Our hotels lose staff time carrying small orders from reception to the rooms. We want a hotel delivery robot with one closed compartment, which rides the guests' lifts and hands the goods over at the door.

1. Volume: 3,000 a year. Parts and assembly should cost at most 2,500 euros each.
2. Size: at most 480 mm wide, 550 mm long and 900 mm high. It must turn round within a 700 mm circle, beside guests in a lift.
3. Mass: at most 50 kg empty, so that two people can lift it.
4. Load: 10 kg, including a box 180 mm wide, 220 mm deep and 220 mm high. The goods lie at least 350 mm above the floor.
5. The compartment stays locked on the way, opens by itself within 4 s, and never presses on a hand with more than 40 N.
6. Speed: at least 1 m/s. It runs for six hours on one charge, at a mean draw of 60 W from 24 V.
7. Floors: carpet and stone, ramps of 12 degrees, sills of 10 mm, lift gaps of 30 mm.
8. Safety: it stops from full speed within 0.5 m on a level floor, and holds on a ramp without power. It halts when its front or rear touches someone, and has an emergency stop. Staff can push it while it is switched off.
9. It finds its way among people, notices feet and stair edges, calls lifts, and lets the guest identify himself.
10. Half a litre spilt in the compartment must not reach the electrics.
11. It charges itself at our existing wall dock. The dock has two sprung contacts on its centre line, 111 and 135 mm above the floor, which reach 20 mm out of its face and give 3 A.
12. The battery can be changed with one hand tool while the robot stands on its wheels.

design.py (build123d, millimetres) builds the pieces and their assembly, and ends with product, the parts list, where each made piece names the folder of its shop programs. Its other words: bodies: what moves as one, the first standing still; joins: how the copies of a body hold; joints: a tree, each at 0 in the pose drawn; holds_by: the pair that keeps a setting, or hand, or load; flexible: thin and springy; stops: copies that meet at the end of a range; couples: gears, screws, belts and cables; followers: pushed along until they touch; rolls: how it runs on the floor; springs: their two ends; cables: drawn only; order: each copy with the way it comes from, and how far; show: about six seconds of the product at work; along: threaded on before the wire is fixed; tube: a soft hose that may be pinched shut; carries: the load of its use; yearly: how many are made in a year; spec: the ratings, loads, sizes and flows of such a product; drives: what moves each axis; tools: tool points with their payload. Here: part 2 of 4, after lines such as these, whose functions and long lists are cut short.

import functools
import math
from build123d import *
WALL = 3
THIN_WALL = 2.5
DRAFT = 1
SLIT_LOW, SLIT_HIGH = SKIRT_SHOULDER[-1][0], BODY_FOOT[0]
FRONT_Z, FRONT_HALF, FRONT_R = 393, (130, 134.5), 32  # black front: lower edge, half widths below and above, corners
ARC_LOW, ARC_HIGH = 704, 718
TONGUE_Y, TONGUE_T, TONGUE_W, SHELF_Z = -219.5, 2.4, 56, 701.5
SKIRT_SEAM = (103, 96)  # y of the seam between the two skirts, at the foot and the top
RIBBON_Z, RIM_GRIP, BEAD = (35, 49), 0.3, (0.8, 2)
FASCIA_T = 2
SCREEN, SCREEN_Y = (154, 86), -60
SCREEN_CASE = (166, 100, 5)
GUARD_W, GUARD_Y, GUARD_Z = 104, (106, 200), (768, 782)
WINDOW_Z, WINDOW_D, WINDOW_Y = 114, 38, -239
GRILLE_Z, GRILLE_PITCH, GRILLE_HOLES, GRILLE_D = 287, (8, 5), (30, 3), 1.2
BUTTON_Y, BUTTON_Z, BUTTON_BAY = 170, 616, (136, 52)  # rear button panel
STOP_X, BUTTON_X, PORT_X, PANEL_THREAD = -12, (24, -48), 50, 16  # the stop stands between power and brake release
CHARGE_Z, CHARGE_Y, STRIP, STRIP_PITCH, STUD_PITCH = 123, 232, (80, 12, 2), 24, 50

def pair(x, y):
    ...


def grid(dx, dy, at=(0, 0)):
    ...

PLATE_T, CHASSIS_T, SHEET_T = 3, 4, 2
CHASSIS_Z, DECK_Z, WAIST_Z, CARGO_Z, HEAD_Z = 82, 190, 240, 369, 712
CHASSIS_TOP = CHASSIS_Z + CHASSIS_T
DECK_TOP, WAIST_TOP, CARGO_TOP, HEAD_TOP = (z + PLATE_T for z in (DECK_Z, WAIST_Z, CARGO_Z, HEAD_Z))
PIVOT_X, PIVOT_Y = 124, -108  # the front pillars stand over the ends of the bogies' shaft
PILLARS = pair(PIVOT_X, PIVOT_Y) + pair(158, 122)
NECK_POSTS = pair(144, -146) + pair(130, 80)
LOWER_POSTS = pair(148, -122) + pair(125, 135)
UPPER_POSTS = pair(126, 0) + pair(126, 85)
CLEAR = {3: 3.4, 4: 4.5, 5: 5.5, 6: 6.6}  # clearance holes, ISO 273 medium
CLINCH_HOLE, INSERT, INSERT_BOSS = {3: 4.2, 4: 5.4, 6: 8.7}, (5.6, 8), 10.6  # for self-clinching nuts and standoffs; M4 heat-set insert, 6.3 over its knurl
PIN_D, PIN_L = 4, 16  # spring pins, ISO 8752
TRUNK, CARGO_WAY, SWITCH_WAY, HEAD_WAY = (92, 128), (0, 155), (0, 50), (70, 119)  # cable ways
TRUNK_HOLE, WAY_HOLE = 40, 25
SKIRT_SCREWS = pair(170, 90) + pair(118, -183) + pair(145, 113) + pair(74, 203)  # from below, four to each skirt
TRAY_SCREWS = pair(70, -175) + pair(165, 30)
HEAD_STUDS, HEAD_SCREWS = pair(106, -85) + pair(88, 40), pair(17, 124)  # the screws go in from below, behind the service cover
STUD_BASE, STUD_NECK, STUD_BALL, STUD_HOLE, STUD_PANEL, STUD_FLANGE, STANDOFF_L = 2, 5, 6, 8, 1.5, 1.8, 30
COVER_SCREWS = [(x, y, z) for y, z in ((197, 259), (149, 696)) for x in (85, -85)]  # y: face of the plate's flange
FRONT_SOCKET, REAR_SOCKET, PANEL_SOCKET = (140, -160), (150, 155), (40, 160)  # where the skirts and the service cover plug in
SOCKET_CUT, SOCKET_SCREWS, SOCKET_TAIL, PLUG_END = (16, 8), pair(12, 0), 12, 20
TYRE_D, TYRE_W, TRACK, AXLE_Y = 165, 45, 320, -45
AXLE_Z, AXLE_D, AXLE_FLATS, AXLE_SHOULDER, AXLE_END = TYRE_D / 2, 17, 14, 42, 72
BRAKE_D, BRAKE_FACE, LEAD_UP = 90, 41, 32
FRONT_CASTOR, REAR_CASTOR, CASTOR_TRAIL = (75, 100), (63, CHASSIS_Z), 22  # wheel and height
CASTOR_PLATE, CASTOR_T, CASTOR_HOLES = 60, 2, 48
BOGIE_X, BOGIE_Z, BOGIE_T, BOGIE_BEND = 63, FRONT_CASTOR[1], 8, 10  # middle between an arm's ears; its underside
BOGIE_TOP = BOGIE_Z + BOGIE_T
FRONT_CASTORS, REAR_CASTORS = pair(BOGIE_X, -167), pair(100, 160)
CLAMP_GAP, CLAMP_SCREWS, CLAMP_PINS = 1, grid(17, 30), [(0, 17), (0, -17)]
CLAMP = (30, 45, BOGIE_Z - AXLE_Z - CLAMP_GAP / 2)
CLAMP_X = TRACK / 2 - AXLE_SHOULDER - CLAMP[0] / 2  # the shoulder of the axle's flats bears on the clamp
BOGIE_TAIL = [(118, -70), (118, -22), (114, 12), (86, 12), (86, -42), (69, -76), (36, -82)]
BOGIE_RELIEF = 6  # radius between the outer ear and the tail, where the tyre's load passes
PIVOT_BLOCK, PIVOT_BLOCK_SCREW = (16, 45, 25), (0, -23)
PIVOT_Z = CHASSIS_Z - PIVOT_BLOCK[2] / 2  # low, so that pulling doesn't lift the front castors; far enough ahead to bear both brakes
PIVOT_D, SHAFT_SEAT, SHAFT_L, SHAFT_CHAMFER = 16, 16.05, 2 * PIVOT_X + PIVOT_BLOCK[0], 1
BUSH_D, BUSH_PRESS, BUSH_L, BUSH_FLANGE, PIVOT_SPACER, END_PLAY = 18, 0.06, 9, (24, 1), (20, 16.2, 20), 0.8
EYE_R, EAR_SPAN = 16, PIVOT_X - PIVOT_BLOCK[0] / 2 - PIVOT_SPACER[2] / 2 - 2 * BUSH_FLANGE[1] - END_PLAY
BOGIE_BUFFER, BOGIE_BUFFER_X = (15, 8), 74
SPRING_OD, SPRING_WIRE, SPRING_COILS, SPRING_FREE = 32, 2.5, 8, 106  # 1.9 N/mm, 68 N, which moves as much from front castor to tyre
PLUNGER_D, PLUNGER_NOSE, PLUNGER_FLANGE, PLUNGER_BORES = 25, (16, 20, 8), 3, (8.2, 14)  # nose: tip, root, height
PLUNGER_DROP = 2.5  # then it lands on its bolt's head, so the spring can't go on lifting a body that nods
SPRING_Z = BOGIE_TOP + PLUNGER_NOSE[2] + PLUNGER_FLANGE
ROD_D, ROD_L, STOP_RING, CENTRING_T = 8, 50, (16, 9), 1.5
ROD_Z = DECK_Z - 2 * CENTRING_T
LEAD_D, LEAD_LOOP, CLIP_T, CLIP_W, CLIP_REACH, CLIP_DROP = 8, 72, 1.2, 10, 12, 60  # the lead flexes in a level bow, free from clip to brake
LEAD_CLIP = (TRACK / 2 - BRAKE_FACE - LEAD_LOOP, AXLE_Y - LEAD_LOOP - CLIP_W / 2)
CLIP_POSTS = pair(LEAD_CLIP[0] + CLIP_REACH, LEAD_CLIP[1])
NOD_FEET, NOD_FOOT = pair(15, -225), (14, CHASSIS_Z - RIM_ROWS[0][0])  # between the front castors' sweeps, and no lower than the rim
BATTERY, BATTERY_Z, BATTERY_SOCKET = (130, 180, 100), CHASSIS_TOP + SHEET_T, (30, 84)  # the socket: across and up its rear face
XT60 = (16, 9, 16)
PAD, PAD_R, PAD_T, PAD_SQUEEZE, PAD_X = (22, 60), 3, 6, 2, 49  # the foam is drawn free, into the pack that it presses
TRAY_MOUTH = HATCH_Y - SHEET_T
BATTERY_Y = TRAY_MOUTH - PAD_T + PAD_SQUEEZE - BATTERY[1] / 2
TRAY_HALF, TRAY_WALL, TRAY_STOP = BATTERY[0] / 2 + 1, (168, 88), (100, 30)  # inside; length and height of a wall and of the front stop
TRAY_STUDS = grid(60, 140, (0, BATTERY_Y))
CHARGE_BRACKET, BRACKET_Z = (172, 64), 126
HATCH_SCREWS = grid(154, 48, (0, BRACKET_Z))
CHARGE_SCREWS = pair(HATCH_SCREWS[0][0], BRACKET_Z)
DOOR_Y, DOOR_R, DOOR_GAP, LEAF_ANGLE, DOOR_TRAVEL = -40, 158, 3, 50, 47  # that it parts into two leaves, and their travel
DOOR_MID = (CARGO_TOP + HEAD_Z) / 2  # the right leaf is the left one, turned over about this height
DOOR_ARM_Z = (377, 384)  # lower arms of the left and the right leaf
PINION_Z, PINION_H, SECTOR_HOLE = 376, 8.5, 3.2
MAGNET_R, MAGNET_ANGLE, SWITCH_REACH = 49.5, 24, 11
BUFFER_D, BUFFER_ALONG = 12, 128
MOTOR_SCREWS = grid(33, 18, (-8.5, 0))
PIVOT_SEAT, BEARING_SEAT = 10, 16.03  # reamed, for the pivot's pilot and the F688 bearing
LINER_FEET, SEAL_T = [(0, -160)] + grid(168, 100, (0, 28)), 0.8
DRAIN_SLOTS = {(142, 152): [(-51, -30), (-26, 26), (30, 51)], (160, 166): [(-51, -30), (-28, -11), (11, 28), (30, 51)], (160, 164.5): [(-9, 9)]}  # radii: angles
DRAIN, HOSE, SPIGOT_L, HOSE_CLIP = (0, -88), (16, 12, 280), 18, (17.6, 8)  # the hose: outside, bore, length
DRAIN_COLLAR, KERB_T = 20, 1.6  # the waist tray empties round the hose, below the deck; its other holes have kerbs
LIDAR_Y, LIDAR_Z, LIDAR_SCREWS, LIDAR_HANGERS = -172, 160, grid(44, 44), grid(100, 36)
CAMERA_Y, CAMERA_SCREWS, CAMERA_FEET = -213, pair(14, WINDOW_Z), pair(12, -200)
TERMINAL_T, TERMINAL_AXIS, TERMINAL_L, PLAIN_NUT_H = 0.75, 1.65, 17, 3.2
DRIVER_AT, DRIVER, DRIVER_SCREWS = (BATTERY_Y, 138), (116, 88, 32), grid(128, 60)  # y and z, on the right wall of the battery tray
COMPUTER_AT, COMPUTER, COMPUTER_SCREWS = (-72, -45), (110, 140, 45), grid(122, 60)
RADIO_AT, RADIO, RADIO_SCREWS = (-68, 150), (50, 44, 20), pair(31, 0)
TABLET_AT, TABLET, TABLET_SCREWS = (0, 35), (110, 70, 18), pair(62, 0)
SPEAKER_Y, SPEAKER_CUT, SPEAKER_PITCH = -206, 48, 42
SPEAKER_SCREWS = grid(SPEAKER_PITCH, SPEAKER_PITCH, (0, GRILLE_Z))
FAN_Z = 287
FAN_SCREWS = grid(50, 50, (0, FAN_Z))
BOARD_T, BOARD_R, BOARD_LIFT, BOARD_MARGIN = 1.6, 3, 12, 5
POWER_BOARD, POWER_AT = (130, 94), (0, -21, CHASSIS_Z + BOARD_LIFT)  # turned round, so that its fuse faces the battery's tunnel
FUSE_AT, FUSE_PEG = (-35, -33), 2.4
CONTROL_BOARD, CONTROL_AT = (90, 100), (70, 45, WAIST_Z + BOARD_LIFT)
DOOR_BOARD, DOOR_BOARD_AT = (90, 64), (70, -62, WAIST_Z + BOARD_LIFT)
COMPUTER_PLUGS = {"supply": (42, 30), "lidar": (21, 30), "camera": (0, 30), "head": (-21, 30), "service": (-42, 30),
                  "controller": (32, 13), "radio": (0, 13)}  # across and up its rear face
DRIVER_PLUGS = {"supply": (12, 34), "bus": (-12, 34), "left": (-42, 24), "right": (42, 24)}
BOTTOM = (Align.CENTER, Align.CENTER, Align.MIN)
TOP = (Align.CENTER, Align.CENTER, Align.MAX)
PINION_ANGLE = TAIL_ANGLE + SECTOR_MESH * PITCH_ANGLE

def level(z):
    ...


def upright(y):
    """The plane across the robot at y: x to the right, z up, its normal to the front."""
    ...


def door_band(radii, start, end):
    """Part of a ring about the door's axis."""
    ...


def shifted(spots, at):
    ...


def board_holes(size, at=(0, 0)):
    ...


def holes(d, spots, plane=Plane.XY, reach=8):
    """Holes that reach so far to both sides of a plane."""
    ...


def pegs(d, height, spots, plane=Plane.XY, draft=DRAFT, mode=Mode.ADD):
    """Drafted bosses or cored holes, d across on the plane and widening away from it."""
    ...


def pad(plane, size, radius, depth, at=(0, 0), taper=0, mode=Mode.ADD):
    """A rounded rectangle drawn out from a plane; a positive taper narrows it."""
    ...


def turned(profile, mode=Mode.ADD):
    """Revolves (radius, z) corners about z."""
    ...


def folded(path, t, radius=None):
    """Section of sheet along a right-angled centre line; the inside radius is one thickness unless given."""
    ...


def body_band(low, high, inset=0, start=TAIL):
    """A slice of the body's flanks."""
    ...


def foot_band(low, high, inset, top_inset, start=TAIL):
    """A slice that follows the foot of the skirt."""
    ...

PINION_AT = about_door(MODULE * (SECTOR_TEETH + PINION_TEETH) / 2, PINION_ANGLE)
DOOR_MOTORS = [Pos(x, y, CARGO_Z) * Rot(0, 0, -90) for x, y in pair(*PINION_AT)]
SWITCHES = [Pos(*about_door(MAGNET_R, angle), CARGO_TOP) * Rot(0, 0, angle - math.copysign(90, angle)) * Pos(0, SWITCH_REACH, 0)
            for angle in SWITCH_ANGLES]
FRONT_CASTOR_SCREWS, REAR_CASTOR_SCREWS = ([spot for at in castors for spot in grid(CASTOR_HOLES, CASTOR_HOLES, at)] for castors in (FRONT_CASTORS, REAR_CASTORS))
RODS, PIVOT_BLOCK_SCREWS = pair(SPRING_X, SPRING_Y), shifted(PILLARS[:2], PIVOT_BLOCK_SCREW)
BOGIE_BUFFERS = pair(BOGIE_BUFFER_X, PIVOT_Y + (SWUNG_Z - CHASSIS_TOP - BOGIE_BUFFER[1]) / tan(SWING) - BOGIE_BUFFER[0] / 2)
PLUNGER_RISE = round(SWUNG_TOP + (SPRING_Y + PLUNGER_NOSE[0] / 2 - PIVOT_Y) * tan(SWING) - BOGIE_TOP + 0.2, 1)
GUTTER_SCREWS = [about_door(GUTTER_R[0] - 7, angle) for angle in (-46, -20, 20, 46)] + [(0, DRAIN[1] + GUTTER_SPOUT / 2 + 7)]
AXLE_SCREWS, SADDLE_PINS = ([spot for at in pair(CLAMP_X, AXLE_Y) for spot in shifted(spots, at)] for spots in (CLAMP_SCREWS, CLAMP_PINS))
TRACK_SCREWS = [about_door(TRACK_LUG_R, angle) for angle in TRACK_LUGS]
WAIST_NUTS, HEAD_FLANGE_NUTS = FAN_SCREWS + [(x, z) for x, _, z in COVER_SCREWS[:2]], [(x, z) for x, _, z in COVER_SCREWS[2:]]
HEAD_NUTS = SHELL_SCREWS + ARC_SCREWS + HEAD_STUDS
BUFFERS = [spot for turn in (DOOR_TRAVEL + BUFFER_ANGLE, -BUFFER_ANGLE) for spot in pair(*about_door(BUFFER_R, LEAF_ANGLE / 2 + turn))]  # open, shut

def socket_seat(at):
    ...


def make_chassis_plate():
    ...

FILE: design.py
def make_deck_plate():
    with BuildPart() as plate:
        with BuildSketch():
            RectangleRounded(372, 444, 140)
            with Locations((0, LIDAR_Y)):
                RectangleRounded(64, 64, 6, mode=Mode.SUBTRACT)
        extrude(amount=PLATE_T)
        holes(CLEAR[6], PILLARS + NECK_POSTS)
        holes(CLINCH_HOLE[6], RODS)
        holes(DRAIN_COLLAR + 8, [DRAIN])
        holes(5, SKIRT_SCREWS)
        holes(CLINCH_HOLE[4], CLIP_POSTS)
        holes(3, shifted(LIDAR_HANGERS, (0, LIDAR_Y)))
        holes(TRUNK_HOLE, [TRUNK])
    return plate.part


def flange(face_y, width, top):
    """Folds a plate's edge up or down; its outer face lies at face_y."""
    t, way = PLATE_T, math.copysign(1, face_y)
    middle = face_y - way * t / 2
    extrude(Plane.YZ * folded([(face_y - way * 4 * t, t / 2), (middle, t / 2), (middle, top)], t), width / 2, both=True)


def make_waist_plate():
    rear = COVER_SCREWS[0][1]
    with BuildPart() as plate:
        with BuildSketch(), Locations((0, (rear + SPEAKER_Y) / 2)):
            RectangleRounded(350, 418, 130)
            Rectangle(360, rear - SPEAKER_Y - 6 * PLATE_T, mode=Mode.INTERSECT)
        extrude(amount=PLATE_T)
        flange(SPEAKER_Y, 66, GRILLE_Z + 32 - WAIST_Z)
        flange(rear, 190, FAN_Z + 35 - WAIST_Z)
        for at in pair(86, 82):  # lets a hand reach the plugs beside the fan
            pad(upright(rear), (100, 100), 5, PLATE_T, at, mode=Mode.SUBTRACT)
        holes(CLEAR[6], NECK_POSTS + LOWER_POSTS)
        holes(3.6, TRAY_SCREWS)
        holes(HOSE[0] + 1, [DRAIN])
        holes(3, shifted(COMPUTER_SCREWS, COMPUTER_AT) + shifted(RADIO_SCREWS, RADIO_AT))
        holes(CLINCH_HOLE[3], board_holes(CONTROL_BOARD, CONTROL_AT) + board_holes(DOOR_BOARD, DOOR_BOARD_AT))
        holes(TRUNK_HOLE, [TRUNK])
        holes(SPEAKER_CUT, [(0, GRILLE_Z - WAIST_Z)], upright(SPEAKER_Y))
        holes(3, shifted(SPEAKER_SCREWS, (0, -WAIST_Z)), upright(SPEAKER_Y))
        holes(56, [(0, FAN_Z - WAIST_Z)], upright(rear))
        holes(CLINCH_HOLE[4], shifted(WAIST_NUTS, (0, -WAIST_Z)), upright(rear))
    return plate.part


def make_cargo_plate():
    motor_screws = [tuple((motor * Pos(*spot)).position)[:2] for motor in DOOR_MOTORS for spot in MOTOR_SCREWS]
    with BuildPart() as plate:
        pad(Plane.XY, (340, 397), 125, PLATE_T, (0, -11.5))
        flange(TONGUE_Y + TONGUE_T + 0.5, TONGUE_W + 4, FRONT_Z + 3 - CARGO_Z)  # backs the door surround
        with BuildSketch() as slots:
            add([door_band(radii, *span) for radii, spans in DRAIN_SLOTS.items() for span in spans])
            fillet(slots.vertices(), 2)
        extrude(amount=PLATE_T, mode=Mode.SUBTRACT)
        holes(CLEAR[6], LOWER_POSTS + UPPER_POSTS)
        holes(PIVOT_SEAT, [(0, DOOR_Y)])
        holes(10.2, pair(*PINION_AT))  # centres the door motor by its bush
        holes(CLEAR[3], motor_screws)
        holes(CLINCH_HOLE[4], LINER_FEET + BUFFERS)
        holes(3, [tuple(switch.position)[:2] for switch in SWITCHES] + TRACK_SCREWS + GUTTER_SCREWS)
        socket_seat(PANEL_SOCKET)
        holes(WAY_HOLE, [CARGO_WAY, SWITCH_WAY])
    return plate.part


def make_head_plate():
    _, rear, screw_z = COVER_SCREWS[-1]
    with BuildPart() as plate:
        with BuildSketch():
            with Locations((0, -23)):
                RectangleRounded(326, 356, 108)
            with Locations((0, rear - 3 * PLATE_T)):
                Rectangle(340, 40, align=(Align.CENTER, Align.MIN), mode=Mode.SUBTRACT)
            with Locations((0, -115)):
                RectangleRounded(150, 80, 20, mode=Mode.SUBTRACT)
        extrude(amount=PLATE_T)
        flange(rear, 190, screw_z - 9 - HEAD_Z)
        holes(CLEAR[6], UPPER_POSTS)
        holes(PIVOT_SEAT, [(0, DOOR_Y)])
        holes(CLINCH_HOLE[4], HEAD_NUTS)
        holes(CLEAR[4], HEAD_SCREWS)
        holes(3, shifted(TABLET_SCREWS, TABLET_AT) + TRACK_SCREWS)
        holes(WAY_HOLE, [HEAD_WAY])
        holes(CLINCH_HOLE[4], shifted(HEAD_FLANGE_NUTS, (0, -HEAD_Z)), upright(rear))
    return plate.part


def make_battery_tray():
    """Guides the pack to a stop at the front; the hatch is screwed to the flanges at its mouth. Its studs lie flush inside."""
    t, (length, height) = SHEET_T, TRAY_WALL
    x, floor, front, mouth = TRAY_HALF + t / 2, BATTERY_Z - t / 2, BATTERY_Y - (BATTERY[1] + t) / 2, TRAY_MOUTH - t / 2
    with BuildPart() as tray:
        extrude(upright(BATTERY_Y) * folded([(-x, BATTERY_Z + height), (-x, floor), (x, floor), (x, BATTERY_Z + height)], t), length / 2, both=True)
        extrude(Plane.YZ * folded([(front, BATTERY_Z + TRAY_STOP[1]), (front, floor), (BATTERY_Y, floor)], t), TRAY_STOP[0] / 2, both=True)
        for side in (1, -1):
            extrude(level(BRACKET_Z) * folded([(side * x, BATTERY_Y), (side * x, mouth), (side * CHARGE_BRACKET[0] / 2, mouth)], t),
                    CHARGE_BRACKET[1] / 2, both=True)
        pad(level(CHASSIS_TOP), (80, 110), 20, t, (0, BATTERY_Y), mode=Mode.SUBTRACT)
        holes(4, TRAY_STUDS, level(BATTERY_Z))
        holes(4, shifted(DRIVER_SCREWS, DRIVER_AT), Plane.YZ.offset(-x))
        holes(CLINCH_HOLE[4], HATCH_SCREWS, upright(mouth), t)
        holes(6.5, CHARGE_SCREWS, upright(mouth), t)  # the heads of the hatch's tapping screws find these
    return tray.part


def make_lidar_bracket():
    side = [(36, LIDAR_Z - SHEET_T / 2), (36, DECK_Z - SHEET_T / 2), (58, DECK_Z - SHEET_T / 2)]
    with BuildPart() as bracket:
        extrude(Plane.XZ * folded([(-x, z) for x, z in side[::-1]] + side, SHEET_T), 29, both=True)
        holes(CLEAR[3], LIDAR_SCREWS, level(LIDAR_Z))
        holes(4, LIDAR_HANGERS, level(DECK_Z))
    return bracket.part


def make_camera_bracket():
    y, z = CAMERA_Y + SHEET_T / 2, CHASSIS_TOP + SHEET_T / 2
    with BuildPart() as bracket:
        extrude(Plane.YZ * folded([(CAMERA_Y + 20, z), (y, z), (y, WINDOW_Z + 13)], SHEET_T), 19.5, both=True)
        holes(CLEAR[4], CAMERA_FEET, level(CHASSIS_TOP))
        holes(CLEAR[3], CAMERA_SCREWS, upright(CAMERA_Y))
    return bracket.part


def make_charging_bracket():
    """Backs the hatch and bars the tray's mouth; it lies flat here, about its middle."""
    with BuildPart() as bracket:
        pad(Plane.XY, CHARGE_BRACKET, 4, SHEET_T)
        holes(CLEAR[4], shifted(HATCH_SCREWS, (0, -BRACKET_Z)))
        holes(3.6, shifted(CHARGE_SCREWS, (0, -BRACKET_Z)))
        pad(Plane.XY, (STUD_PITCH + 22, STRIP_PITCH + 16), 5, SHEET_T, (0, CHARGE_Z - BRACKET_Z), mode=Mode.SUBTRACT)
    return bracket.part


def make_charging_strip():
    with BuildPart() as strip:
        with BuildSketch():
            SlotOverall(*STRIP[:2])
        extrude(amount=STRIP[2])
        holes(4, pair(STUD_PITCH / 2, 0))  # for M4 clinch studs
    return strip.part


def channel(width, height, t, radius=None):
    x = (width - t) / 2
    return folded([(-x, height), (-x, t / 2), (x, t / 2), (x, height)], t, radius)


def make_left_bogie_arm():
    """Two ears, folded down, turn on the shaft. The castor hangs under its nose, the axle under its tail; its underside is z = 0."""
    eye, flat = PIVOT_Z - BOGIE_Z, BOGIE_X + EAR_SPAN / 2 - BOGIE_T - BOGIE_BEND
    inner, outer, nose = BOGIE_X - CASTOR_PLATE / 2, BOGIE_X + CASTOR_PLATE / 2, FRONT_CASTORS[0][1] - CASTOR_PLATE / 2
    with BuildPart() as arm:
        extrude(Plane((BOGIE_X, PIVOT_Y, BOGIE_T), x_dir=(1, 0, 0), z_dir=(0, 1, 0)) * channel(EAR_SPAN, BOGIE_T - eye + EYE_R, BOGIE_T, BOGIE_BEND),
                EYE_R, both=True)
        fillet(arm.edges().filter_by(Axis.X).group_by(Axis.Z)[0], EYE_R - 1)
        with BuildSketch() as outline:
            Polygon((inner - 3, nose - 3), (outer + 3, nose - 3), (outer + 3, PIVOT_Y), (flat, PIVOT_Y), (flat, PIVOT_Y + EYE_R + 2 * BOGIE_RELIEF),
                    *BOGIE_TAIL, (inner - 3, PIVOT_Y), align=None)
            fillet(outline.vertices().filter_by(lambda corner: abs(corner.Y - PIVOT_Y) > EYE_R + 1 and abs(corner.X - flat) > 0.1), 6)
            with Locations((flat, PIVOT_Y + EYE_R + BOGIE_RELIEF)):
                Circle(BOGIE_RELIEF, mode=Mode.SUBTRACT)
        extrude(amount=BOGIE_T)
        holes(BUSH_D, [(PIVOT_Y, eye)], Plane.YZ.offset(BOGIE_X), EAR_SPAN)
        holes(6, FRONT_CASTOR_SCREWS[:4])
        holes(5, AXLE_SCREWS[:4])
        holes(PIN_D, SADDLE_PINS[:2])
    return arm.part


def make_right_bogie_arm():
    with BuildPart() as arm:
        mirror(make_left_bogie_arm(), Plane.YZ)
    return arm.part


def make_pivot_block():
    """Holds an end of the shaft under the chassis; the origin is on the shaft's axis, under the pillar."""
    with BuildPart() as block:
        with Locations((0, (PIVOT_BLOCK[2] - PIVOT_BLOCK[1]) / 2)):
            Box(*PIVOT_BLOCK)
        holes(SHAFT_SEAT, [(0, 0)], Plane.YZ, PIVOT_BLOCK[0])
        chamfer(block.edges().filter_by(GeomType.CIRCLE), EDGE_BREAK)
        holes(CLEAR[6], [(0, 0)], reach=PIVOT_BLOCK[2])
        holes(6, [PIVOT_BLOCK_SCREW], reach=PIVOT_BLOCK[2])
    return block.part


def make_pivot_shaft():
    """The screws of the front pillars pass through its ends and lock it."""
    with BuildPart() as shaft:
        Cylinder(PIVOT_D / 2, SHAFT_L)
        chamfer(shaft.edges().filter_by(GeomType.CIRCLE), SHAFT_CHAMFER)
        holes(CLEAR[6], [(0, PIVOT_X), (0, -PIVOT_X)], Plane.YZ, PIVOT_D)
    return shaft.part


AXLE_GROOVE = (AXLE_D + 0.1, (AXLE_FLATS - CLAMP_GAP) / 2)


def clamp_block(pins=()):
    """Its groove, in the top face z = 0, bears on one flat of the hub motor's axle."""
    with BuildPart() as block:
        Box(*CLAMP, align=TOP)
        Box(CLAMP[0], *AXLE_GROOVE, align=TOP, mode=Mode.SUBTRACT)
        holes(CLEAR[5], CLAMP_SCREWS, reach=CLAMP[2])
        if pins:
            holes(PIN_D, pins, reach=CLAMP[2])
    return block.part


def make_axle_saddle():
    return clamp_block(CLAMP_PINS)


def make_axle_cap():
    return clamp_block()


END_THREAD, END_DRILL, EDGE_BREAK = 15, 19, 0.5  # M6 in the ends of pillars and posts
PILLAR, NECK_POST = (14, DECK_Z - CHASSIS_TOP), (12, WAIST_Z - DECK_TOP)


def pillar(d, length):
    end = [(0, END_DRILL + 1.5), (2.5, END_DRILL), (2.5, END_THREAD), (3, END_THREAD), (3, 0), (d / 2 - EDGE_BREAK, 0), (d / 2, EDGE_BREAK)]
    with BuildPart() as bar:
        turned(end + [(r, length - z) for r, z in end[::-1]])
    return bar.part


def make_deck_pillar():
    return pillar(*PILLAR)


def make_neck_post():
    return pillar(*NECK_POST)


def make_nod_foot():
    """Hangs under the chassis and catches a body that tips forward; z = 0 is its threaded end."""
    d, length = NOD_FOOT
    with BuildPart() as foot:
        turned([(0, END_DRILL + 1.5), (2.5, END_DRILL), (2.5, END_THREAD), (3, END_THREAD), (3, 0), (d / 2 - EDGE_BREAK, 0), (d / 2, EDGE_BREAK),
                (d / 2, length - 2), (d / 2 - 2, length), (0, length)])
    return foot.part


POST_SIDE = [(10, -10), (10, -3.1), (8.2, -3.1), (8.2, -5.5), (7, -5.5), (4.6, -3.1), (4.6, 3.1), (7, 5.5), (8.2, 5.5), (8.2, 3.1), (10, 3.1)]
POST_SECTION = [(c * x - s * y, s * x + c * y) for c, s in ((1, 0), (0, 1), (-1, 0), (0, -1)) for x, y in POST_SIDE]  # 20 x 20, slot 6
LOWER_POST_L, UPPER_POST_L = CARGO_Z - WAIST_TOP, HEAD_Z - CARGO_TOP


def post(length):
    with BuildPart() as profile:
        with BuildSketch():
            Polygon(*POST_SECTION, align=None)
            Circle(2.5, mode=Mode.SUBTRACT)
        extrude(amount=length)
        holes(6, [(0, 0, 0), (0, 0, length)], reach=END_THREAD)
    return profile.part


def make_lower_post():
    return post(LOWER_POST_L)


def make_upper_post():
    return post(UPPER_POST_L)


PLUNGER_L, PLUNGER_POCKET = ROD_Z - STOP_RING[1] - PLUNGER_RISE - BOGIE_TOP, ROD_Z - ROD_L + PLUNGER_DROP - BOGIE_TOP
PLUNGER_PROFILE = [(PLUNGER_D / 2 - 2, PLUNGER_L), (PLUNGER_D / 2, PLUNGER_L - 2), (PLUNGER_D / 2, SPRING_Z - BOGIE_TOP), (SPRING_OD / 2, SPRING_Z - BOGIE_TOP),
                   (SPRING_OD / 2, PLUNGER_NOSE[2]), (PLUNGER_NOSE[1] / 2, PLUNGER_NOSE[2]), (PLUNGER_NOSE[1] / 2, 2), (PLUNGER_NOSE[0] / 2, 0)]


def make_spring_plunger():
    """Slides, greased, on the stop bolt, whose head lies in its pocket, and bears on the tail of a bogie arm."""
    bore, pocket = (d / 2 for d in PLUNGER_BORES)
    with BuildPart() as plunger:
        turned([(bore, PLUNGER_L), *PLUNGER_PROFILE, (pocket, 0), (pocket, PLUNGER_POCKET), (bore, PLUNGER_POCKET)])
    return plunger.part


def tube(outside, bore, height):
    with BuildPart() as sleeve:
        Cylinder(outside / 2, height, align=BOTTOM)
        Hole(bore / 2)
    return sleeve.part


def make_wheel_spring():
    return tube(SPRING_OD, SPRING_OD - 2 * SPRING_WIRE, DECK_Z - SPRING_Z)


def make_battery_pad():
    with BuildPart() as foam:
        pad(Plane.XY, PAD, PAD_R, PAD_T)
    return foam.part


def board(size, peg_holes=()):
    with BuildPart() as laminate:
        pad(Plane.XY, size, BOARD_R, BOARD_T)
        holes(3.2, board_holes(size))
        if peg_holes:
            holes(FUSE_PEG, peg_holes)
    return laminate.part


def make_power_board():
    return board(POWER_BOARD, [FUSE_AT])


def make_controller_board():
    return board(CONTROL_BOARD)


def make_door_board():
    return board(DOOR_BOARD)


# ======== Bought units

HUB_BEARING_Z = (-21, 9)  # two 6003 bearings; the hub motor's z points outboard from the middle of its tyre
LEAD_EXIT = 27
ROTOR_R, IRON_R, IRON_W = 59.5, 64.5, 24


def make_hub_axle():
    with BuildPart() as axle:
        turned([(0, 19), (AXLE_D / 2, 19), (AXLE_D / 2, 9), (11, 9), (11, -11), (AXLE_D / 2, -11), (AXLE_D / 2, 1 - AXLE_END),
                (AXLE_D / 2 - 1, -AXLE_END), (4, -AXLE_END), (4, -5), (0, -5)])
        with Locations(*[(x, 0, -32) for x, _ in pair(AXLE_FLATS / 2 + 2, 0)]):
            Box(4, AXLE_D, AXLE_END, align=TOP, mode=Mode.SUBTRACT)
        holes(6, [(0, -LEAD_EXIT)], Plane.YZ, AXLE_D)
    return axle.part


def make_hub_stator():
    with BuildPart() as stator:
        with BuildSketch():
            Circle(36)
            with PolarLocations(44, 18):
                Rectangle(22, 6)
            with PolarLocations(55, 18):
                Rectangle(4, 16)
            Circle(56, mode=Mode.INTERSECT)
            Circle(11, mode=Mode.SUBTRACT)
        extrude(amount=9, both=True)
    return stator.part


def make_hub_winding():
    with BuildPart() as winding:
        with PolarLocations(44.5, 18):
            Box(15, 12, 26)
            Box(15, 6, 18, mode=Mode.SUBTRACT)
        turned([(35, 9), (39, 9), (39, 12), (35, 12)])
    return winding.part


def make_hub_encoder():
    return tube(62, 36, 3)


def make_hub_magnets():
    return tube(2 * ROTOR_R, 113, 20)


def make_hub_back_iron():
    """Cast into the drum; it carries the flux from each magnet to the next."""
    return tube(2 * IRON_R, 2 * ROTOR_R, IRON_W)


def make_hub_drum():
    iron = make_hub_back_iron()
    with BuildPart() as drum:
        turned([(0, 22), (22, 22), (26, 19), (66, 19), (66, -16), (ROTOR_R, -16), (ROTOR_R, 15), (22, 15), (22, 9), (17.5, 9),
                (17.5, 19), (14, 19), (14, 20), (0, 20)])
        with Locations((0, 0, -IRON_W / 2)):
            add(iron, mode=Mode.SUBTRACT)
    return drum.part


def make_hub_end_plate():
    with BuildPart() as plate:
        turned([(9, -23), (22, -23), (26, -19), (66, -19), (66, -16), (22, -16), (22, -13), (17.5, -13), (17.5, -21),
                (14, -21), (14, -21.5), (9, -21.5)])
        with Locations((0, 0, -19)), PolarLocations(62, 6):
            Cylinder(2.8, 1.6, align=TOP)
    return plate.part


def make_hub_brake():
    """Coil, springs and armature, keyed on the axle; the motor's lead leaves through its back."""
    r = BRAKE_D / 2
    with BuildPart() as brake:
        turned([(AXLE_D / 2, -BRAKE_FACE), (r - 1, -BRAKE_FACE), (r, 1 - BRAKE_FACE), (r, -22.2), (27, -22.2), (27, -24), (AXLE_D / 2, -24)])
    return brake.part


def make_hub_brake_disc():
    return tube(BRAKE_D - 4, 56, 3)


def make_tyre():
    with BuildPart() as tyre:
        Cylinder(TYRE_D / 2, TYRE_W)
        fillet(tyre.edges().filter_by(GeomType.CIRCLE), 9)
        Hole(66)
    return tyre.part


def make_hub_bearing_inner():
    return tube(22.8, AXLE_D, 10)


def make_hub_bearing_outer():
    return tube(35, 22.9, 10)


def make_castor_plate():
    with BuildPart() as plate:
        pad(Plane.XY, (CASTOR_PLATE, CASTOR_PLATE), 5, -CASTOR_T)
        holes(6.4, grid(CASTOR_HOLES, CASTOR_HOLES))
        turned([(0, -CASTOR_T), (15, -CASTOR_T), (18, -5.9), (4, -5.9), (4, -12.1), (6, -12.1), (4, -14), (0, -14)])  # ball race and king pin
    return plate.part


def castor_fork(d, height):
    y, z = CASTOR_TRAIL, d / 2 - height
    with BuildPart() as fork:
        with BuildSketch(Plane.YZ):
            Polygon((-18, -10), (-18, -16), (y - 6, z - 7), (y + 8, z - 7), (20, -10), align=None)
        extrude(amount=14.5, both=True)
        with Locations((0, 0, -12)):
            Box(25, 90, height, align=TOP, mode=Mode.SUBTRACT)
        turned([(0, -6), (18, -6), (20, -10), (0, -10)])
        holes(8.2, [(0, 0)], level(-9))
        with Locations(Plane.YZ), Locations((y, z)):
            Cylinder(3, 35)
    return fork.part


def castor_wheel(d, height):
    with BuildPart() as wheel:
        with Locations(Plane.YZ), Locations((CASTOR_TRAIL, d / 2 - height)):
            Cylinder(d / 2, 22)
            fillet(wheel.edges().filter_by(GeomType.CIRCLE), 4)
            Cylinder(8, 24.6)
            Hole(3.1)
    return wheel.part


def make_battery_pack():
    with BuildPart() as pack:
        Box(*BATTERY, align=BOTTOM)
        fillet(pack.edges(), 5)
        with Locations((BATTERY_SOCKET[0], (BATTERY[1] + XT60[1]) / 2, BATTERY_SOCKET[1])):
            Box(*XT60)  # XT60 socket, open toward +x
    return pack.part


def make_drain_hose():
    return tube(*HOSE)


def make_hose_clip():
    with BuildPart() as clip:
        Cylinder(HOSE_CLIP[0] / 2, HOSE_CLIP[1])
        with Locations((0, HOSE_CLIP[0] / 2)):
            Box(6, 6, HOSE_CLIP[1])  # its ear, pinched shut
        Hole(HOSE[0] / 2)
    return clip.part


def appliance(size, screws, d=3):
    """A case on a 3 mm foot that reaches out under its screws."""
    pad(Plane.XY, size[:2], 4, size[2])
    pad(Plane.XY, [2 * abs(reach) + 11 for reach in screws[0]], 4, 3)
    holes(CLEAR[d], screws)


def make_servo_driver():
    with BuildPart() as driver:
        appliance(DRIVER, DRIVER_SCREWS, 4)
        with Locations(level(DRIVER[2])):
            with Locations(*DRIVER_PLUGS.values()):
                Box(18, 10, 6, align=BOTTOM)
            with Locations((0, -15)), GridLocations(10, 0, 10, 1):
                Box(5, 54, 6, align=TOP, mode=Mode.SUBTRACT)
    return driver.part


def make_navigation_computer():
    with BuildPart() as computer:
        appliance(COMPUTER, COMPUTER_SCREWS)
        with Locations(level(COMPUTER[2])), GridLocations(9, 0, 11, 1):
            Box(5, COMPUTER[1], 7, align=TOP, mode=Mode.SUBTRACT)
        with Locations(upright(COMPUTER[1] / 2)), Locations(*COMPUTER_PLUGS.values()):
            Box(15, 11, 4, align=TOP)
    return computer.part


def make_screen_computer():
    with BuildPart() as computer:
        appliance(TABLET, TABLET_SCREWS)
        with Locations(level(TABLET[2])), GridLocations(9, 0, 9, 1):
            Box(5, TABLET[1] - 16, 3, align=TOP, mode=Mode.SUBTRACT)
    return computer.part


def make_lift_radio():
    with BuildPart() as radio:
        appliance(RADIO, RADIO_SCREWS)
        pegs(9, 70, pair(14, 12), level(RADIO[2]), -DRAFT)  # whip aerials
    return radio.part


LIDAR_BASE_H = SLIT_LOW + 2 - LIDAR_Z


def make_lidar_base():
    with BuildPart() as base:
        pad(Plane.XY, (60, 60), 6, 42)
        Cylinder(28, LIDAR_BASE_H, align=BOTTOM)
        Cylinder(5, LIDAR_BASE_H + 8, align=BOTTOM)
        holes(3, LIDAR_SCREWS, reach=6)
    return base.part


def make_lidar_head():
    with BuildPart() as head:
        turned([(5.05, 0.1), (27, 0.1), (25, 16), (0, 16), (0, 8), (5.05, 8)])
    return head.part


def make_depth_camera():
    with BuildPart() as camera:
        pad(Plane.XY, (40, 24), 4, 14)
        Cylinder(9, 19, align=BOTTOM)
        holes(3, shifted(CAMERA_SCREWS, (0, -WINDOW_Z)), reach=6)
    return camera.part


def make_sonar():
    with BuildPart() as sonar:
        turned([(0, 1.2), (6.5, 1.2), (7, 0.7), (7, -12), (0, -12)])
    return sonar.part


def ribbon(start, end):
    with BuildPart() as strip:
        add(foot_band(*RIBBON_Z, -0.6, -0.5))
        add(foot_band(RIBBON_Z[0] - 1, RIBBON_Z[1] + 1, -0.05, 0.1), mode=Mode.SUBTRACT)
        with Locations((0, (start + end) / 2)):
            Box(440, end - start, 200, mode=Mode.INTERSECT)
    return strip.part


def make_bumper_ribbon():
    return ribbon(-260, SKIRT_SEAM[0] - 3)


def make_rear_ribbon():
    return ribbon(SKIRT_SEAM[0] + 12, 260)


def make_cover_socket():
    """Its flange lies on z = 0; the plug comes from below, through the plate."""
    with BuildPart() as socket:
        pad(level(-10), [v - 0.6 for v in SOCKET_CUT], 1, 10 + SOCKET_TAIL)
        pad(Plane.XY, (32, 10), 2, 2)
        pad(level(-10), (13, 5), 0.5, 8, mode=Mode.SUBTRACT)
        pad(level(-10), (2, 2), 0.3, 8, (3, 2.5))  # key
        holes(CLEAR[3], SOCKET_SCREWS)
    return socket.part


def make_cover_plug():
    with BuildPart() as housing:
        pad(level(-10), (12.9, 4.9), 0.5, 7.8)
        pad(level(-10), (2.2, 2.2), 0.3, 8, (3, 2.5), mode=Mode.SUBTRACT)
        pad(level(-10), [v - 0.6 for v in SOCKET_CUT], 1, 10 - PLUG_END)
    return housing.part

def terminal_tube(start, length, outside, bore):
    with BuildSketch(Plane.YZ.offset(start)) as section, Locations((0, TERMINAL_AXIS)):
        Circle(outside / 2)
        Circle(bore / 2, mode=Mode.SUBTRACT)
    extrude(section.sketch, length)


def make_ring_terminal():
    with BuildPart() as terminal:
        with BuildSketch():
            Circle(4)
            Rectangle(6.8, 1.7 * TERMINAL_AXIS, align=(Align.MIN, Align.CENTER))
            Circle(2.15, mode=Mode.SUBTRACT)
        extrude(amount=TERMINAL_T)
        terminal_tube(6.2, 4.8, 2 * TERMINAL_AXIS, 2 * (TERMINAL_AXIS - TERMINAL_T))
    return terminal.part


def make_terminal_sleeve():
    with BuildPart() as sleeve:
        terminal_tube(TERMINAL_L - 10, 10, 4.3, 2 * TERMINAL_AXIS + 0.06)
        fillet(sleeve.edges().filter_by(GeomType.CIRCLE).group_by(Axis.X)[-1].sort_by(SortBy.RADIUS)[-1], 0.2)
    return sleeve.part


def make_ball_stud():
    r, ball, neck = STUD_NECK / 2, STUD_BALL / 2, STUD_BASE + STUD_PANEL + 2 * STUD_FLANGE
    with BuildPart() as stud:
        turned([(0, -6), (2, -6), (2, 0), (r, 0), (r, neck), (ball, neck + ball - r), (ball, neck + 2.5), (r - 1, neck + 5), (0, neck + 5)])
        hexagon(10, 0, STUD_BASE)
    return stud.part


def make_led_strip():
    with BuildPart() as strip:
        add(body_band(ARC_LOW + 2, HEAD_TOP, WALL + 0.2))
        add(body_band(ARC_LOW, ARC_HIGH, WALL + 2.7), mode=Mode.SUBTRACT)
        with Locations((0, -200, ARC_LOW)):
            Box(250, 80, 40, mode=Mode.INTERSECT)
    return strip.part


def make_touchscreen():
    with BuildPart() as screen:
        pad(Plane.XY, SCREEN_CASE[:2], 2, -SCREEN_CASE[2])
        pad(Plane.XY, SCREEN, 1, FASCIA_T)
    return screen.part


def make_aerial():
    with BuildPart() as aerial:
        pad(Plane.XY, (60, 20), 2, -1)
    return aerial.part


SPEAKER_W, SPEAKER_DEEP, SPEAKER_TRAY, SPEAKER_PLATE = 52, 32, 18, 3
SPEAKER_MAG, SPEAKER_MAG_T, SPEAKER_MAG_ID = 40, 8, 20


def make_speaker_frame():
    a, b, floor = SPEAKER_CUT / 2 - 1.5, SPEAKER_CUT / 2 - 2, -SPEAKER_TRAY
    with BuildPart() as frame:
        turned([(0, floor), (b, floor), (a + 0.9, 0), (a + 0.9, 0.8), (a, 0.8), (b - 0.9, floor + 0.8), (0, floor + 0.8)])
        with PolarLocations((a + b) / 2, 4), Locations((0, 0, 0.48 * floor)):
            Box(12, SPEAKER_CUT * 0.42, SPEAKER_TRAY / 2, mode=Mode.SUBTRACT)
        with BuildSketch():
            with BuildSketch(mode=Mode.PRIVATE) as rounds:
                Circle(SPEAKER_W / 2)
                with GridLocations(SPEAKER_PITCH, SPEAKER_PITCH, 2, 2):
                    Circle(CLEAR[3])
            make_hull(rounds.sketch.edges())
            Circle(a, mode=Mode.SUBTRACT)
        extrude(amount=0.8)
        holes(CLEAR[3], grid(SPEAKER_PITCH, SPEAKER_PITCH))
        with Locations((0, 0, floor), (0, 0, floor - SPEAKER_PLATE - SPEAKER_MAG_T)):
            Cylinder(SPEAKER_MAG / 2 - 1, SPEAKER_PLATE, align=TOP)
        with Locations((0, 0, floor)):
            Cylinder(SPEAKER_MAG_ID / 2 - 2, SPEAKER_DEEP + floor, align=TOP)
    return frame.part


def make_speaker_magnet():
    with BuildPart() as magnet:
        with Locations((0, 0, -SPEAKER_TRAY - SPEAKER_PLATE)):
            Cylinder(SPEAKER_MAG / 2, SPEAKER_MAG_T, align=TOP)
            Hole(SPEAKER_MAG_ID / 2)
        chamfer(magnet.edges().filter_by(GeomType.CIRCLE), 0.5)
    return magnet.part


def make_speaker_cone():
    a, c, low, roll = SPEAKER_CUT / 2 - 1.5, SPEAKER_MAG_ID / 2 - 1.4, 2.5 - SPEAKER_TRAY, 0.08 * SPEAKER_W
    with BuildPart() as cone:
        with BuildSketch(Plane.XZ):
            with BuildLine():
                for z in (0.8, 1.2):
                    Line((a + 1.5, z), (a - 0.5, z))
                    ThreePointArc((a - 0.5, z), (a - 0.5 - roll / 2, z + 0.35 * roll), (a - 0.5 - roll, z))
                    Line((a - 0.5 - roll, z), (c, low + z))
                    ThreePointArc((c, low + z), (c / 2, low + z + 0.26 * c), (0, low + z + 0.35 * c))
                Line((a + 1.5, 0.8), (a + 1.5, 1.2))
                Line((0, low + 0.35 * c + 0.8), (0, low + 0.35 * c + 1.2))
            make_face()
        revolve(axis=Axis.Z)
        with BuildSketch(level(0.8)):  # card ring that holds the edge down
            Circle(SPEAKER_W / 2 - 0.5)
            Circle(a + 0.5, mode=Mode.SUBTRACT)
        extrude(amount=1.2)
    return cone.part


def make_speaker_terminals():
    inner, hung = SPEAKER_MAG / 2 - 0.9, (Align.CENTER, Align.MAX, Align.MAX)
    with BuildPart() as terminals:
        with Locations((0, -inner, -SPEAKER_TRAY)):
            Box(10, 2.8, 1, align=hung)
            with Locations((-3, 0, -1), (3, 0, -1)):
                Box(2.4, SPEAKER_CUT / 2 - 0.8 - inner, 0.5, align=hung)
    return terminals.part


def make_fan():
    with BuildPart() as fan:
        pad(Plane.XY, (60, 60), 4, 15)
        holes(57, [(0, 0)], reach=15)
        holes(CLEAR[4], shifted(FAN_SCREWS, (0, -FAN_Z)), reach=15)
        Cylinder(13, 14, align=BOTTOM)
        Box(58, 3, 2, align=BOTTOM)
        with Locations((0, 0, 8.5)), PolarLocations(19, 7):
            Box(16, 13, 1, rotation=(40, 0, 0))
    return fan.part


def make_door_motor():
    """Worm gearbox, motor and encoder; the mounting face is z = 0."""
    with BuildPart() as motor:
        pad(Plane.XY, (46, 32), 3, -25, (-8.5, 0))
        Cylinder(5, 0.8, align=BOTTOM)
        with Locations(Plane.YZ.offset(-31.5)), Locations((0, -12.5)):
            Cylinder(12.2, 31, align=TOP)
            Cylinder(10, 41, align=TOP)
        holes(6.1, [(0, 0)], reach=22)
        holes(3, MOTOR_SCREWS, reach=6)
    return motor.part


def make_door_motor_shaft():
    with BuildPart() as shaft:
        turned([(0, -22), (3, -22), (3, 13.6), (2.6, 14), (0, 14)])
        with Locations((5.5, 0, PINION_Z - CARGO_Z)):
            Box(6, 6, 11, align=BOTTOM, mode=Mode.SUBTRACT)
    return shaft.part


def make_hall_switch():
    with BuildPart() as switch:
        pad(Plane.XY, (8, 20), 1, 1.5, (0, -6))
        pad(Plane.XY, (8, 10), 1, 3.5, (0, -SWITCH_REACH))
        holes(3.2, [(0, 0)])
    return switch.part


def make_door_magnet():
    with BuildPart() as magnet:
        Cylinder(3, 3, align=BOTTOM)
    return magnet.part


def buffer(d, height):
    with BuildPart() as rubber:
        Cylinder(d / 2, height, align=BOTTOM)
        Cylinder(2, 6, align=TOP)
    return rubber.part


def make_door_buffer():
    return buffer(BUFFER_D, 15)


def make_bogie_buffer():
    return buffer(*BOGIE_BUFFER)


def make_door_bearing_inner():
    return tube(10.6, 8, 5)


def make_door_bearing_outer():
    with BuildPart() as outer:
        turned([(5.35, 0), (9, 0), (9, 1), (8, 1), (8, 4.7), (7.7, 5), (5.35, 5)])
    return outer.part


def make_bearing_spacer():
    return tube(10.4, 8.1, 2)


def make_pivot_bush():
    bore, r, rim, t = PIVOT_D / 2 + 0.03, (BUSH_D + BUSH_PRESS) / 2, BUSH_FLANGE[0] / 2, BUSH_FLANGE[1]
    with BuildPart() as bush:
        turned([(bore, t), (rim - 0.3, t), (rim, t - 0.3), (rim, 0), (r, 0), (r, t + 0.8 - BUSH_L), (r - 0.4, t - BUSH_L), (bore, t - BUSH_L)])
    return bush.part


def make_stop_ring():
    return tube(STOP_RING[0], ROD_D - 0.25, STOP_RING[1])


def make_lead_clip():
    r, bend, end = (LEAD_D + CLIP_T) / 2, 1 + CLIP_T / 2, CLIP_REACH + 5
    loop, leg = r + CLIP_T / 2, 1.5 * CLIP_T + 0.2
    fall = math.asin((loop - leg - bend) / (r + bend))
    knee, angle = (r + bend) * math.cos(fall), math.degrees(fall)
    with BuildPart() as band:
        with BuildLine(Plane.XZ) as path:
            Line((end, CLIP_T / 2), (0, CLIP_T / 2))
            CenterArc((0, loop), r, -90, -270 - angle)
            CenterArc((knee, leg + bend), bend, 180 - angle, 90 + angle)
            Line((knee, leg), (end, leg))
        with BuildSketch(Plane((end, 0, CLIP_T / 2), x_dir=(0, 1, 0), z_dir=(-1, 0, 0))):
            Rectangle(CLIP_W, CLIP_T)
        sweep(path=path.line)
        holes(4.4, [(CLIP_REACH, 0)])
        fillet(band.edges().filter_by(Axis.Z).group_by(Axis.X)[-1], 4)
    return band.part


def grommet(hole, bore):
    r, t = hole / 2, PLATE_T
    with BuildPart() as rubber:
        turned([(bore / 2, -2), (r + 2.5, -2), (r + 2.5, 0), (r, 0), (r, t), (r + 2.5, t), (r + 2.5, t + 2), (bore / 2, t + 2)])
    return rubber.part


def make_trunk_grommet():
    return grommet(TRUNK_HOLE, 32)


def make_cable_grommet():
    return grommet(WAY_HOLE, 19)


def make_stud_grommet():
    with BuildPart() as rubber:
        with Locations((0, 0, STUD_FLANGE / 2), (0, 0, -STUD_PANEL - STUD_FLANGE / 2)):
            Cylinder(STUD_HOLE / 2 + 2, STUD_FLANGE)
        fillet(rubber.edges(), 0.4 * STUD_FLANGE)
        Cylinder(STUD_HOLE / 2, STUD_PANEL, align=TOP)
        Hole(STUD_NECK / 2)
        fillet(rubber.edges().filter_by(GeomType.CIRCLE).filter_by(lambda edge: abs(2 * edge.radius - STUD_NECK) < 0.01), 0.2 * STUD_FLANGE)
    return rubber.part


STOP_COLLAR, STOP_HEAD, STOP_RISE, STOP_TRAVEL, STOP_NECK, STOP_DEEP = (20, 5), (30, 14), 27, 4, 9.5, 28
STOP_STEM = 0.41 * PANEL_THREAD
KEY_TRAVEL, KEY_DEPTH, KEY_TAB = 2.5, 26, 7


def make_stop_button_body():
    with BuildPart() as body:
        Cylinder(STOP_COLLAR[0] / 2, STOP_COLLAR[1], align=BOTTOM)
        fillet(body.edges().group_by(Axis.Z)[-1], 1.2)
        Cylinder(PANEL_THREAD / 2, STOP_NECK, align=TOP)
        holes(2 * STOP_STEM + 0.3, [(0, 0)], level(STOP_COLLAR[1]), STOP_TRAVEL + 1)
    return body.part


def make_stop_button_head():
    d, height = STOP_HEAD
    with BuildPart() as head:
        with Locations((0, 0, STOP_RISE)):
            Cylinder(d / 2, height, align=TOP)
        fillet(head.edges().group_by(Axis.Z)[-1], height / 2)
        fillet(head.edges().group_by(Axis.Z)[0], 1.5)
        with Locations((0, 0, STOP_COLLAR[1] - 0.8)):
            Cylinder(STOP_STEM, STOP_RISE - STOP_COLLAR[1] - 2, align=BOTTOM)
    return head.part


def make_stop_button_nut():
    with BuildPart() as ring_nut, Locations((0, 0, -4)):
        Cylinder(10, 4)
        with PolarLocations(10, 12):
            Hole(1)
        Hole(PANEL_THREAD / 2)
    return ring_nut.part


def make_stop_button_contacts():
    with BuildPart() as contacts:
        pad(level(-STOP_NECK), (STOP_COLLAR[0], STOP_COLLAR[0]), 2, -6)
        with Locations((0, 0, -STOP_DEEP)), GridLocations(6, 0, 3, 1):
            Box(5.7, 17.8, STOP_DEEP - STOP_NECK, align=BOTTOM)
            with GridLocations(0, 13.3, 1, 2):
                Box(2.8, 0.5, 6, align=TOP)
    return contacts.part


def make_push_button_body():
    with BuildPart() as body:
        turned([(0, -3.1), (6.1, -3.1), (6.1, 2), (8.2, 2), (9, 1.2), (9, 0), (PANEL_THREAD / 2, 0), (PANEL_THREAD / 2, -15),
                (7, -15), (7, -KEY_DEPTH), (0, -KEY_DEPTH)])
        with Locations((0, 0, -KEY_DEPTH)), GridLocations(4, 0, 3, 1):
            Box(0.5, 2.8, KEY_TAB, align=TOP)
        holes(1.2, [(0, 2 - KEY_DEPTH - KEY_TAB)], Plane.YZ)
    return body.part


def make_push_button_key():
    with BuildPart() as key:
        turned([(0, -0.5), (6, -0.5), (6, 2.3), (0, 2.3)])
        fillet(key.edges().filter_by(GeomType.CIRCLE).sort_by(Axis.Z)[-1], 0.25)
    return key.part


def make_panel_nut():
    with BuildPart() as fastener:
        hexagon(18, -2, -3)
        holes(PANEL_THREAD + 0.08, [(0, 0)])
    return fastener.part


def make_service_port():
    with BuildPart() as port:
        turned([(0, 2), (9.5, 2), (9.5, 0), (PANEL_THREAD / 2, 0), (PANEL_THREAD / 2, -15), (7, -15), (7, -34), (0, -34)])
        pad(level(2), (9, 3.4), 1.5, -7, mode=Mode.SUBTRACT)  # USB type C
    return port.part


# ======== Fasteners

def hexagon(flats, z, height, mode=Mode.ADD):
    with BuildSketch(level(z)) as outline:
        RegularPolygon(flats / 2, 6, major_radius=False)
    extrude(outline.sketch, height, mode=mode)


@functools.cache
def screw(name):
    """A screw by its standard's name; its head bears on z = 0."""
    standard, size = name.split()
    d, length = map(float, size.lstrip("M").split("x"))
    head, height, key = {"ISO7380": {3: (5.7, 1.65, 2), 4: (7.6, 2.2, 2.5), 5: (9.5, 2.75, 3), 6: (10.5, 3.3, 4)},
                         "ISO4762": {4: (7, 4, 3), 5: (8.5, 5, 4)}, "TAPPING": {2.9: (5.5, 2.4, 2)}}[standard][d]
    rim, top = (height - 0.5, head / 2 - 0.4) if standard == "ISO4762" else (height / 4, head / 3.5)
    with BuildPart() as fastener:
        turned([(0, -length), (0.4 * d, -length), (d / 2, 0.12 * d - length), (d / 2, 0), (head / 2, 0), (head / 2, rim), (top, height), (0, height)])
        hexagon(key, height, -0.6 * height, Mode.SUBTRACT)
    return fastener.part


def make_stop_bolt():
    """ISO 7379; the shoulder's end is z = 0."""
    r, length, tip, reach, head, height, key = ROD_D / 2 - 0.02, ROD_L, 3, 11, 6.5, 5.5, 4
    with BuildPart() as fastener:
        turned([(0, -reach), (tip - 0.6, -reach), (tip, 0.6 - reach), (tip, 0), (r - 0.3, 0), (r, 0.3), (r, length), (head, length),
                (head, length + height), (0, length + height)])
        hexagon(key, length + height, -0.6 * height, Mode.SUBTRACT)
    return fastener.part


def make_spring_pin():
    with BuildPart() as pin:
        Cylinder(PIN_D / 2, PIN_L, align=BOTTOM)
        chamfer(pin.edges().filter_by(GeomType.CIRCLE), 0.5)
        Hole(PIN_D / 2 - 0.8)
        Box(0.6, PIN_D, PIN_L, align=(Align.CENTER, Align.MIN, Align.MIN), mode=Mode.SUBTRACT)
    return pin.part


def nut(d, flats, height):
    with BuildPart() as fastener:
        hexagon(flats, 0, height)
        Hole(d / 2)
    return fastener.part


@functools.cache
def clinch_nut(d):
    """Its body stands on z = 0, on the side of the sheet away from the screw."""
    body, height = {3: (6.3, 1.5), 4: (7.9, 2), 6: (11, 4)}[d]
    with BuildPart() as fastener:
        Cylinder(body / 2, height, align=BOTTOM)
        Cylinder(CLINCH_HOLE[d] / 2, 0.9, align=TOP)
        Hole(d / 2)
    return fastener.part


def make_insert():
    with BuildPart() as insert:
        Cylinder(INSERT[0] / 2, INSERT[1], align=TOP)
        Hole(2)
    return insert.part


def standoff(d, pitch, flats, height):
    with BuildPart() as spacer:
        Cylinder(0.59 * flats, height, align=BOTTOM)
        chamfer(spacer.edges().filter_by(GeomType.CIRCLE), 0.08 * flats)
        with BuildSketch():
            RegularPolygon(flats / 2, 6, major_radius=False, rotation=30)
        extrude(amount=height, mode=Mode.INTERSECT)
        root = d / 2 - 0.65 * pitch
        turned([(0, 0), (root, 0), (root, -1.5 * pitch), (d / 2, -1.5 * pitch), (d / 2, 0.6 * pitch - 2 * d), (root, -2 * d), (0, -2 * d)])
        holes(d, [(0, 0)], level(height), 2 * d)
    return spacer.part


# ======== Places

def standing(spots, z):
    return [Pos(x, y, z) for x, y in spots]


def hanging(spots, z):
    return [Pos(x, y, z) * Rot(180, 0, 0) for x, y in spots]


def forward(spots, y):
    return [Pos(x, y, z) * Rot(90, 0, 0) for x, z in spots]


def rearward(spots, y):
    return [Pos(x, y, z) * Rot(-90, 0, 0) for x, z in spots]


def outboard(x, y, z, way=1):
    return [Pos(side * x, y, z) * Rot(0, 90 * side * way, 0) for side in (1, -1)]


def within(places, inner):
    return [place * more for place in places for more in inner]


def each(places, piece):
    return [place * piece for place in places]


HUBS = outboard(TRACK / 2, AXLE_Y, AXLE_Z)
HUB_BEARINGS = within(HUBS, [Pos(0, 0, z) for z in HUB_BEARING_Z])
SOCKETS = standing([FRONT_SOCKET, REAR_SOCKET], CHASSIS_TOP) + hanging([PANEL_SOCKET], CARGO_Z)
CLIPS = [Pos(x, y, DECK_Z - CLIP_DROP) * Rot(180, 0, turn) for (x, y), turn in zip(pair(*LEAD_CLIP), (0, 180))]
BUSHES = [Pos(x, 0, 0) * ear for x, _ in FRONT_CASTORS for ear in outboard(EAR_SPAN / 2, PIVOT_Y, PIVOT_Z)]
SHAFT = Pos(0, PIVOT_Y, PIVOT_Z) * Rot(0, 90, 0)
DRIVER_SEAT = Plane((-TRAY_HALF - SHEET_T, *DRIVER_AT), x_dir=(0, -1, 0), z_dir=(-1, 0, 0)).location
TURN_OVER = Pos(0, 0, 2 * DOOR_MID) * Rot(0, 180, 0)
LOWER_DOOR_ARMS = [Pos(0, DOOR_Y, z) * Rot(0, 0, side * LEAF_ANGLE / 2) for side, z in zip((1, -1), DOOR_ARM_Z)]
DOOR_ARMS = LOWER_DOOR_ARMS + [TURN_OVER * arm for arm in LOWER_DOOR_ARMS[::-1]]
LEFT_LEAF = Pos(0, DOOR_Y, DOOR_MID) * Rot(0, 0, LEAF_ANGLE / 2)
SECTORS = [LOWER_DOOR_ARMS[0] * Pos(0, 0, SHEET_T), LOWER_DOOR_ARMS[1] * Rot(0, 180, 0)]
DOOR_SHAFTS = [Pos(x, y, CARGO_Z) * Rot(0, 0, 90 + side * PINION_ANGLE) for side, (x, y) in zip((1, -1), pair(*PINION_AT))]
DOOR_PIVOTS = [Pos(0, DOOR_Y, CARGO_TOP), TURN_OVER * Pos(0, DOOR_Y, CARGO_TOP)]
BEARING_STACK = DOOR_ARM_Z[1] + 4 - CARGO_TOP
BOARD_SEATS = [Pos(x, y, at[2]) for size, at in ((POWER_BOARD, POWER_AT), (CONTROL_BOARD, CONTROL_AT), (DOOR_BOARD, DOOR_BOARD_AT))
               for x, y in board_holes(size, at)]
STUDS = grid(STUD_PITCH, STRIP_PITCH, (0, CHARGE_Z))
TERMINAL_Y = CHARGE_Y - WALL - PLAIN_NUT_H  # a terminal lies between two nuts, so no plastic carries its contact pressure
FAN_Y = COVER_SCREWS[0][1] - PLATE_T
SPEAKER = forward([(0, GRILLE_Z)], SPEAKER_Y)
PANEL = rearward([(x, BUTTON_Z) for x in (STOP_X, *BUTTON_X, PORT_X)], BUTTON_Y)
PANEL_NUTS = within(PANEL, [Pos(0, 0, 2 - WALL)])
AERIAL_AT = (0, 165, GUARD_Z[1] - THIN_WALL)

if __name__ == "__main__":
    assembly = Compound(children=[
        Pos(0, 0, CHASSIS_Z) * make_chassis_plate(),  # Chassis plate-1
        *each(standing(REAR_CASTOR_SCREWS, CHASSIS_TOP), clinch_nut(6)),  # Chassis nut
        *each(standing(FRONT_CASTORS, BOGIE_Z), make_castor_plate()),  # Front castor plate
        *each(standing(FRONT_CASTORS, BOGIE_Z), castor_fork(*FRONT_CASTOR)),  # Front castor fork
        *each(standing(FRONT_CASTORS, BOGIE_Z), castor_wheel(*FRONT_CASTOR)),  # Front castor wheel
        *each(standing(REAR_CASTORS, CHASSIS_Z), make_castor_plate()),  # Rear castor plate
        *each(standing(REAR_CASTORS, CHASSIS_Z), castor_fork(*REAR_CASTOR)),  # Rear castor fork
        *each(standing(REAR_CASTORS, CHASSIS_Z), castor_wheel(*REAR_CASTOR)),  # Rear castor wheel
        *each(hanging(FRONT_CASTOR_SCREWS, BOGIE_Z - CASTOR_T) + hanging(REAR_CASTOR_SCREWS, CHASSIS_Z - CASTOR_T), screw("ISO7380 M6x12")),  # Castor screw
        *each(standing(PILLARS[:2], PIVOT_Z), make_pivot_block()),  # Pivot block
        *each(standing(PIVOT_BLOCK_SCREWS, CHASSIS_TOP), screw("ISO7380 M6x16")),  # Pivot block screw
        SHAFT * make_pivot_shaft(),  # Pivot shaft-1
        SHAFT * Pos(0, 0, -PIVOT_SPACER[2] / 2) * tube(*PIVOT_SPACER),  # Pivot spacer-1
        *each(hanging(PILLARS[:2], CHASSIS_Z - PIVOT_BLOCK[2]), screw("ISO7380 M6x40")),  # Shaft screw
        Pos(0, 0, BOGIE_Z) * make_left_bogie_arm(),  # Left bogie arm-1
        Pos(0, 0, BOGIE_Z) * make_right_bogie_arm(),  # Right bogie arm-1
        *each(BUSHES, make_pivot_bush()),  # Pivot bush
        *each(standing(BOGIE_BUFFERS, CHASSIS_TOP), make_bogie_buffer()),  # Bogie buffer
        *each(hanging(NOD_FEET, CHASSIS_Z), make_nod_foot()),  # Nod foot
        *each(standing(NOD_FEET, CHASSIS_TOP), screw("ISO7380 M6x16")),  # Foot screw
        *each(hanging(SADDLE_PINS, BOGIE_TOP), make_spring_pin()),  # Saddle pin
        *each(hanging(pair(CLAMP_X, AXLE_Y), AXLE_Z + CLAMP_GAP / 2), make_axle_saddle()),  # Axle saddle
        *each(standing(pair(CLAMP_X, AXLE_Y), AXLE_Z - CLAMP_GAP / 2), make_axle_cap()),  # Axle cap
        *each(hanging(AXLE_SCREWS, AXLE_Z - CLAMP_GAP / 2 - CLAMP[2]), screw("ISO4762 M5x40")),  # Axle screw
        *each(HUBS, make_hub_axle()),  # Hub motor axle
        *each(HUBS, make_hub_stator()),  # Hub motor stator
        *each(HUBS, make_hub_winding()),  # Hub motor winding
        *each(within(HUBS, [Pos(0, 0, -12)]), make_hub_encoder()),  # Hub motor encoder
        *each(within(HUBS, [Pos(0, 0, -10)]), make_hub_magnets()),  # Hub motor rotor
        *each(within(HUBS, [Pos(0, 0, -IRON_W / 2)]), make_hub_back_iron()),  # Hub motor back iron
        *each(HUBS, make_hub_drum()),  # Hub motor drum
        *each(HUBS, make_hub_end_plate()),  # Hub motor end plate
        *each(HUBS, make_hub_brake()),  # Hub motor brake
        *each(within(HUBS, [Pos(0, 0, -22)]), make_hub_brake_disc()),  # Hub motor brake disc
        *each(HUB_BEARINGS, make_hub_bearing_inner()),  # Hub bearing inner ring
        *each(HUB_BEARINGS, make_hub_bearing_outer()),  # Hub bearing outer ring
        *each(HUBS, make_tyre()),  # Tyre
        *each(standing(RODS, BOGIE_TOP), make_spring_plunger()),  # Spring plunger
        *each(standing(RODS, SPRING_Z), make_wheel_spring()),  # Wheel spring
        *each(hanging(RODS, DECK_Z) + hanging(RODS, DECK_Z - CENTRING_T), tube(PLUNGER_D, 6.4, CENTRING_T)),  # Centring washer
        *each(hanging(RODS, ROD_Z), make_stop_bolt()),  # Stop bolt
        *each(hanging(RODS, ROD_Z), make_stop_ring()),  # Stop ring
        Pos() * make_battery_tray(),  # Battery tray-1
        *each(hanging(TRAY_STUDS, BATTERY_Z) + within([DRIVER_SEAT], standing(DRIVER_SCREWS, -SHEET_T)), Solid.make_cylinder(2, 12)),  # Tray stud
        *each(hanging(TRAY_STUDS, CHASSIS_Z) + within([DRIVER_SEAT], standing(DRIVER_SCREWS, 3)), nut(4, 7, 5)),  # Tray nut
        *each(forward(HATCH_SCREWS, TRAY_MOUTH - SHEET_T), clinch_nut(4)),  # Hatch nut
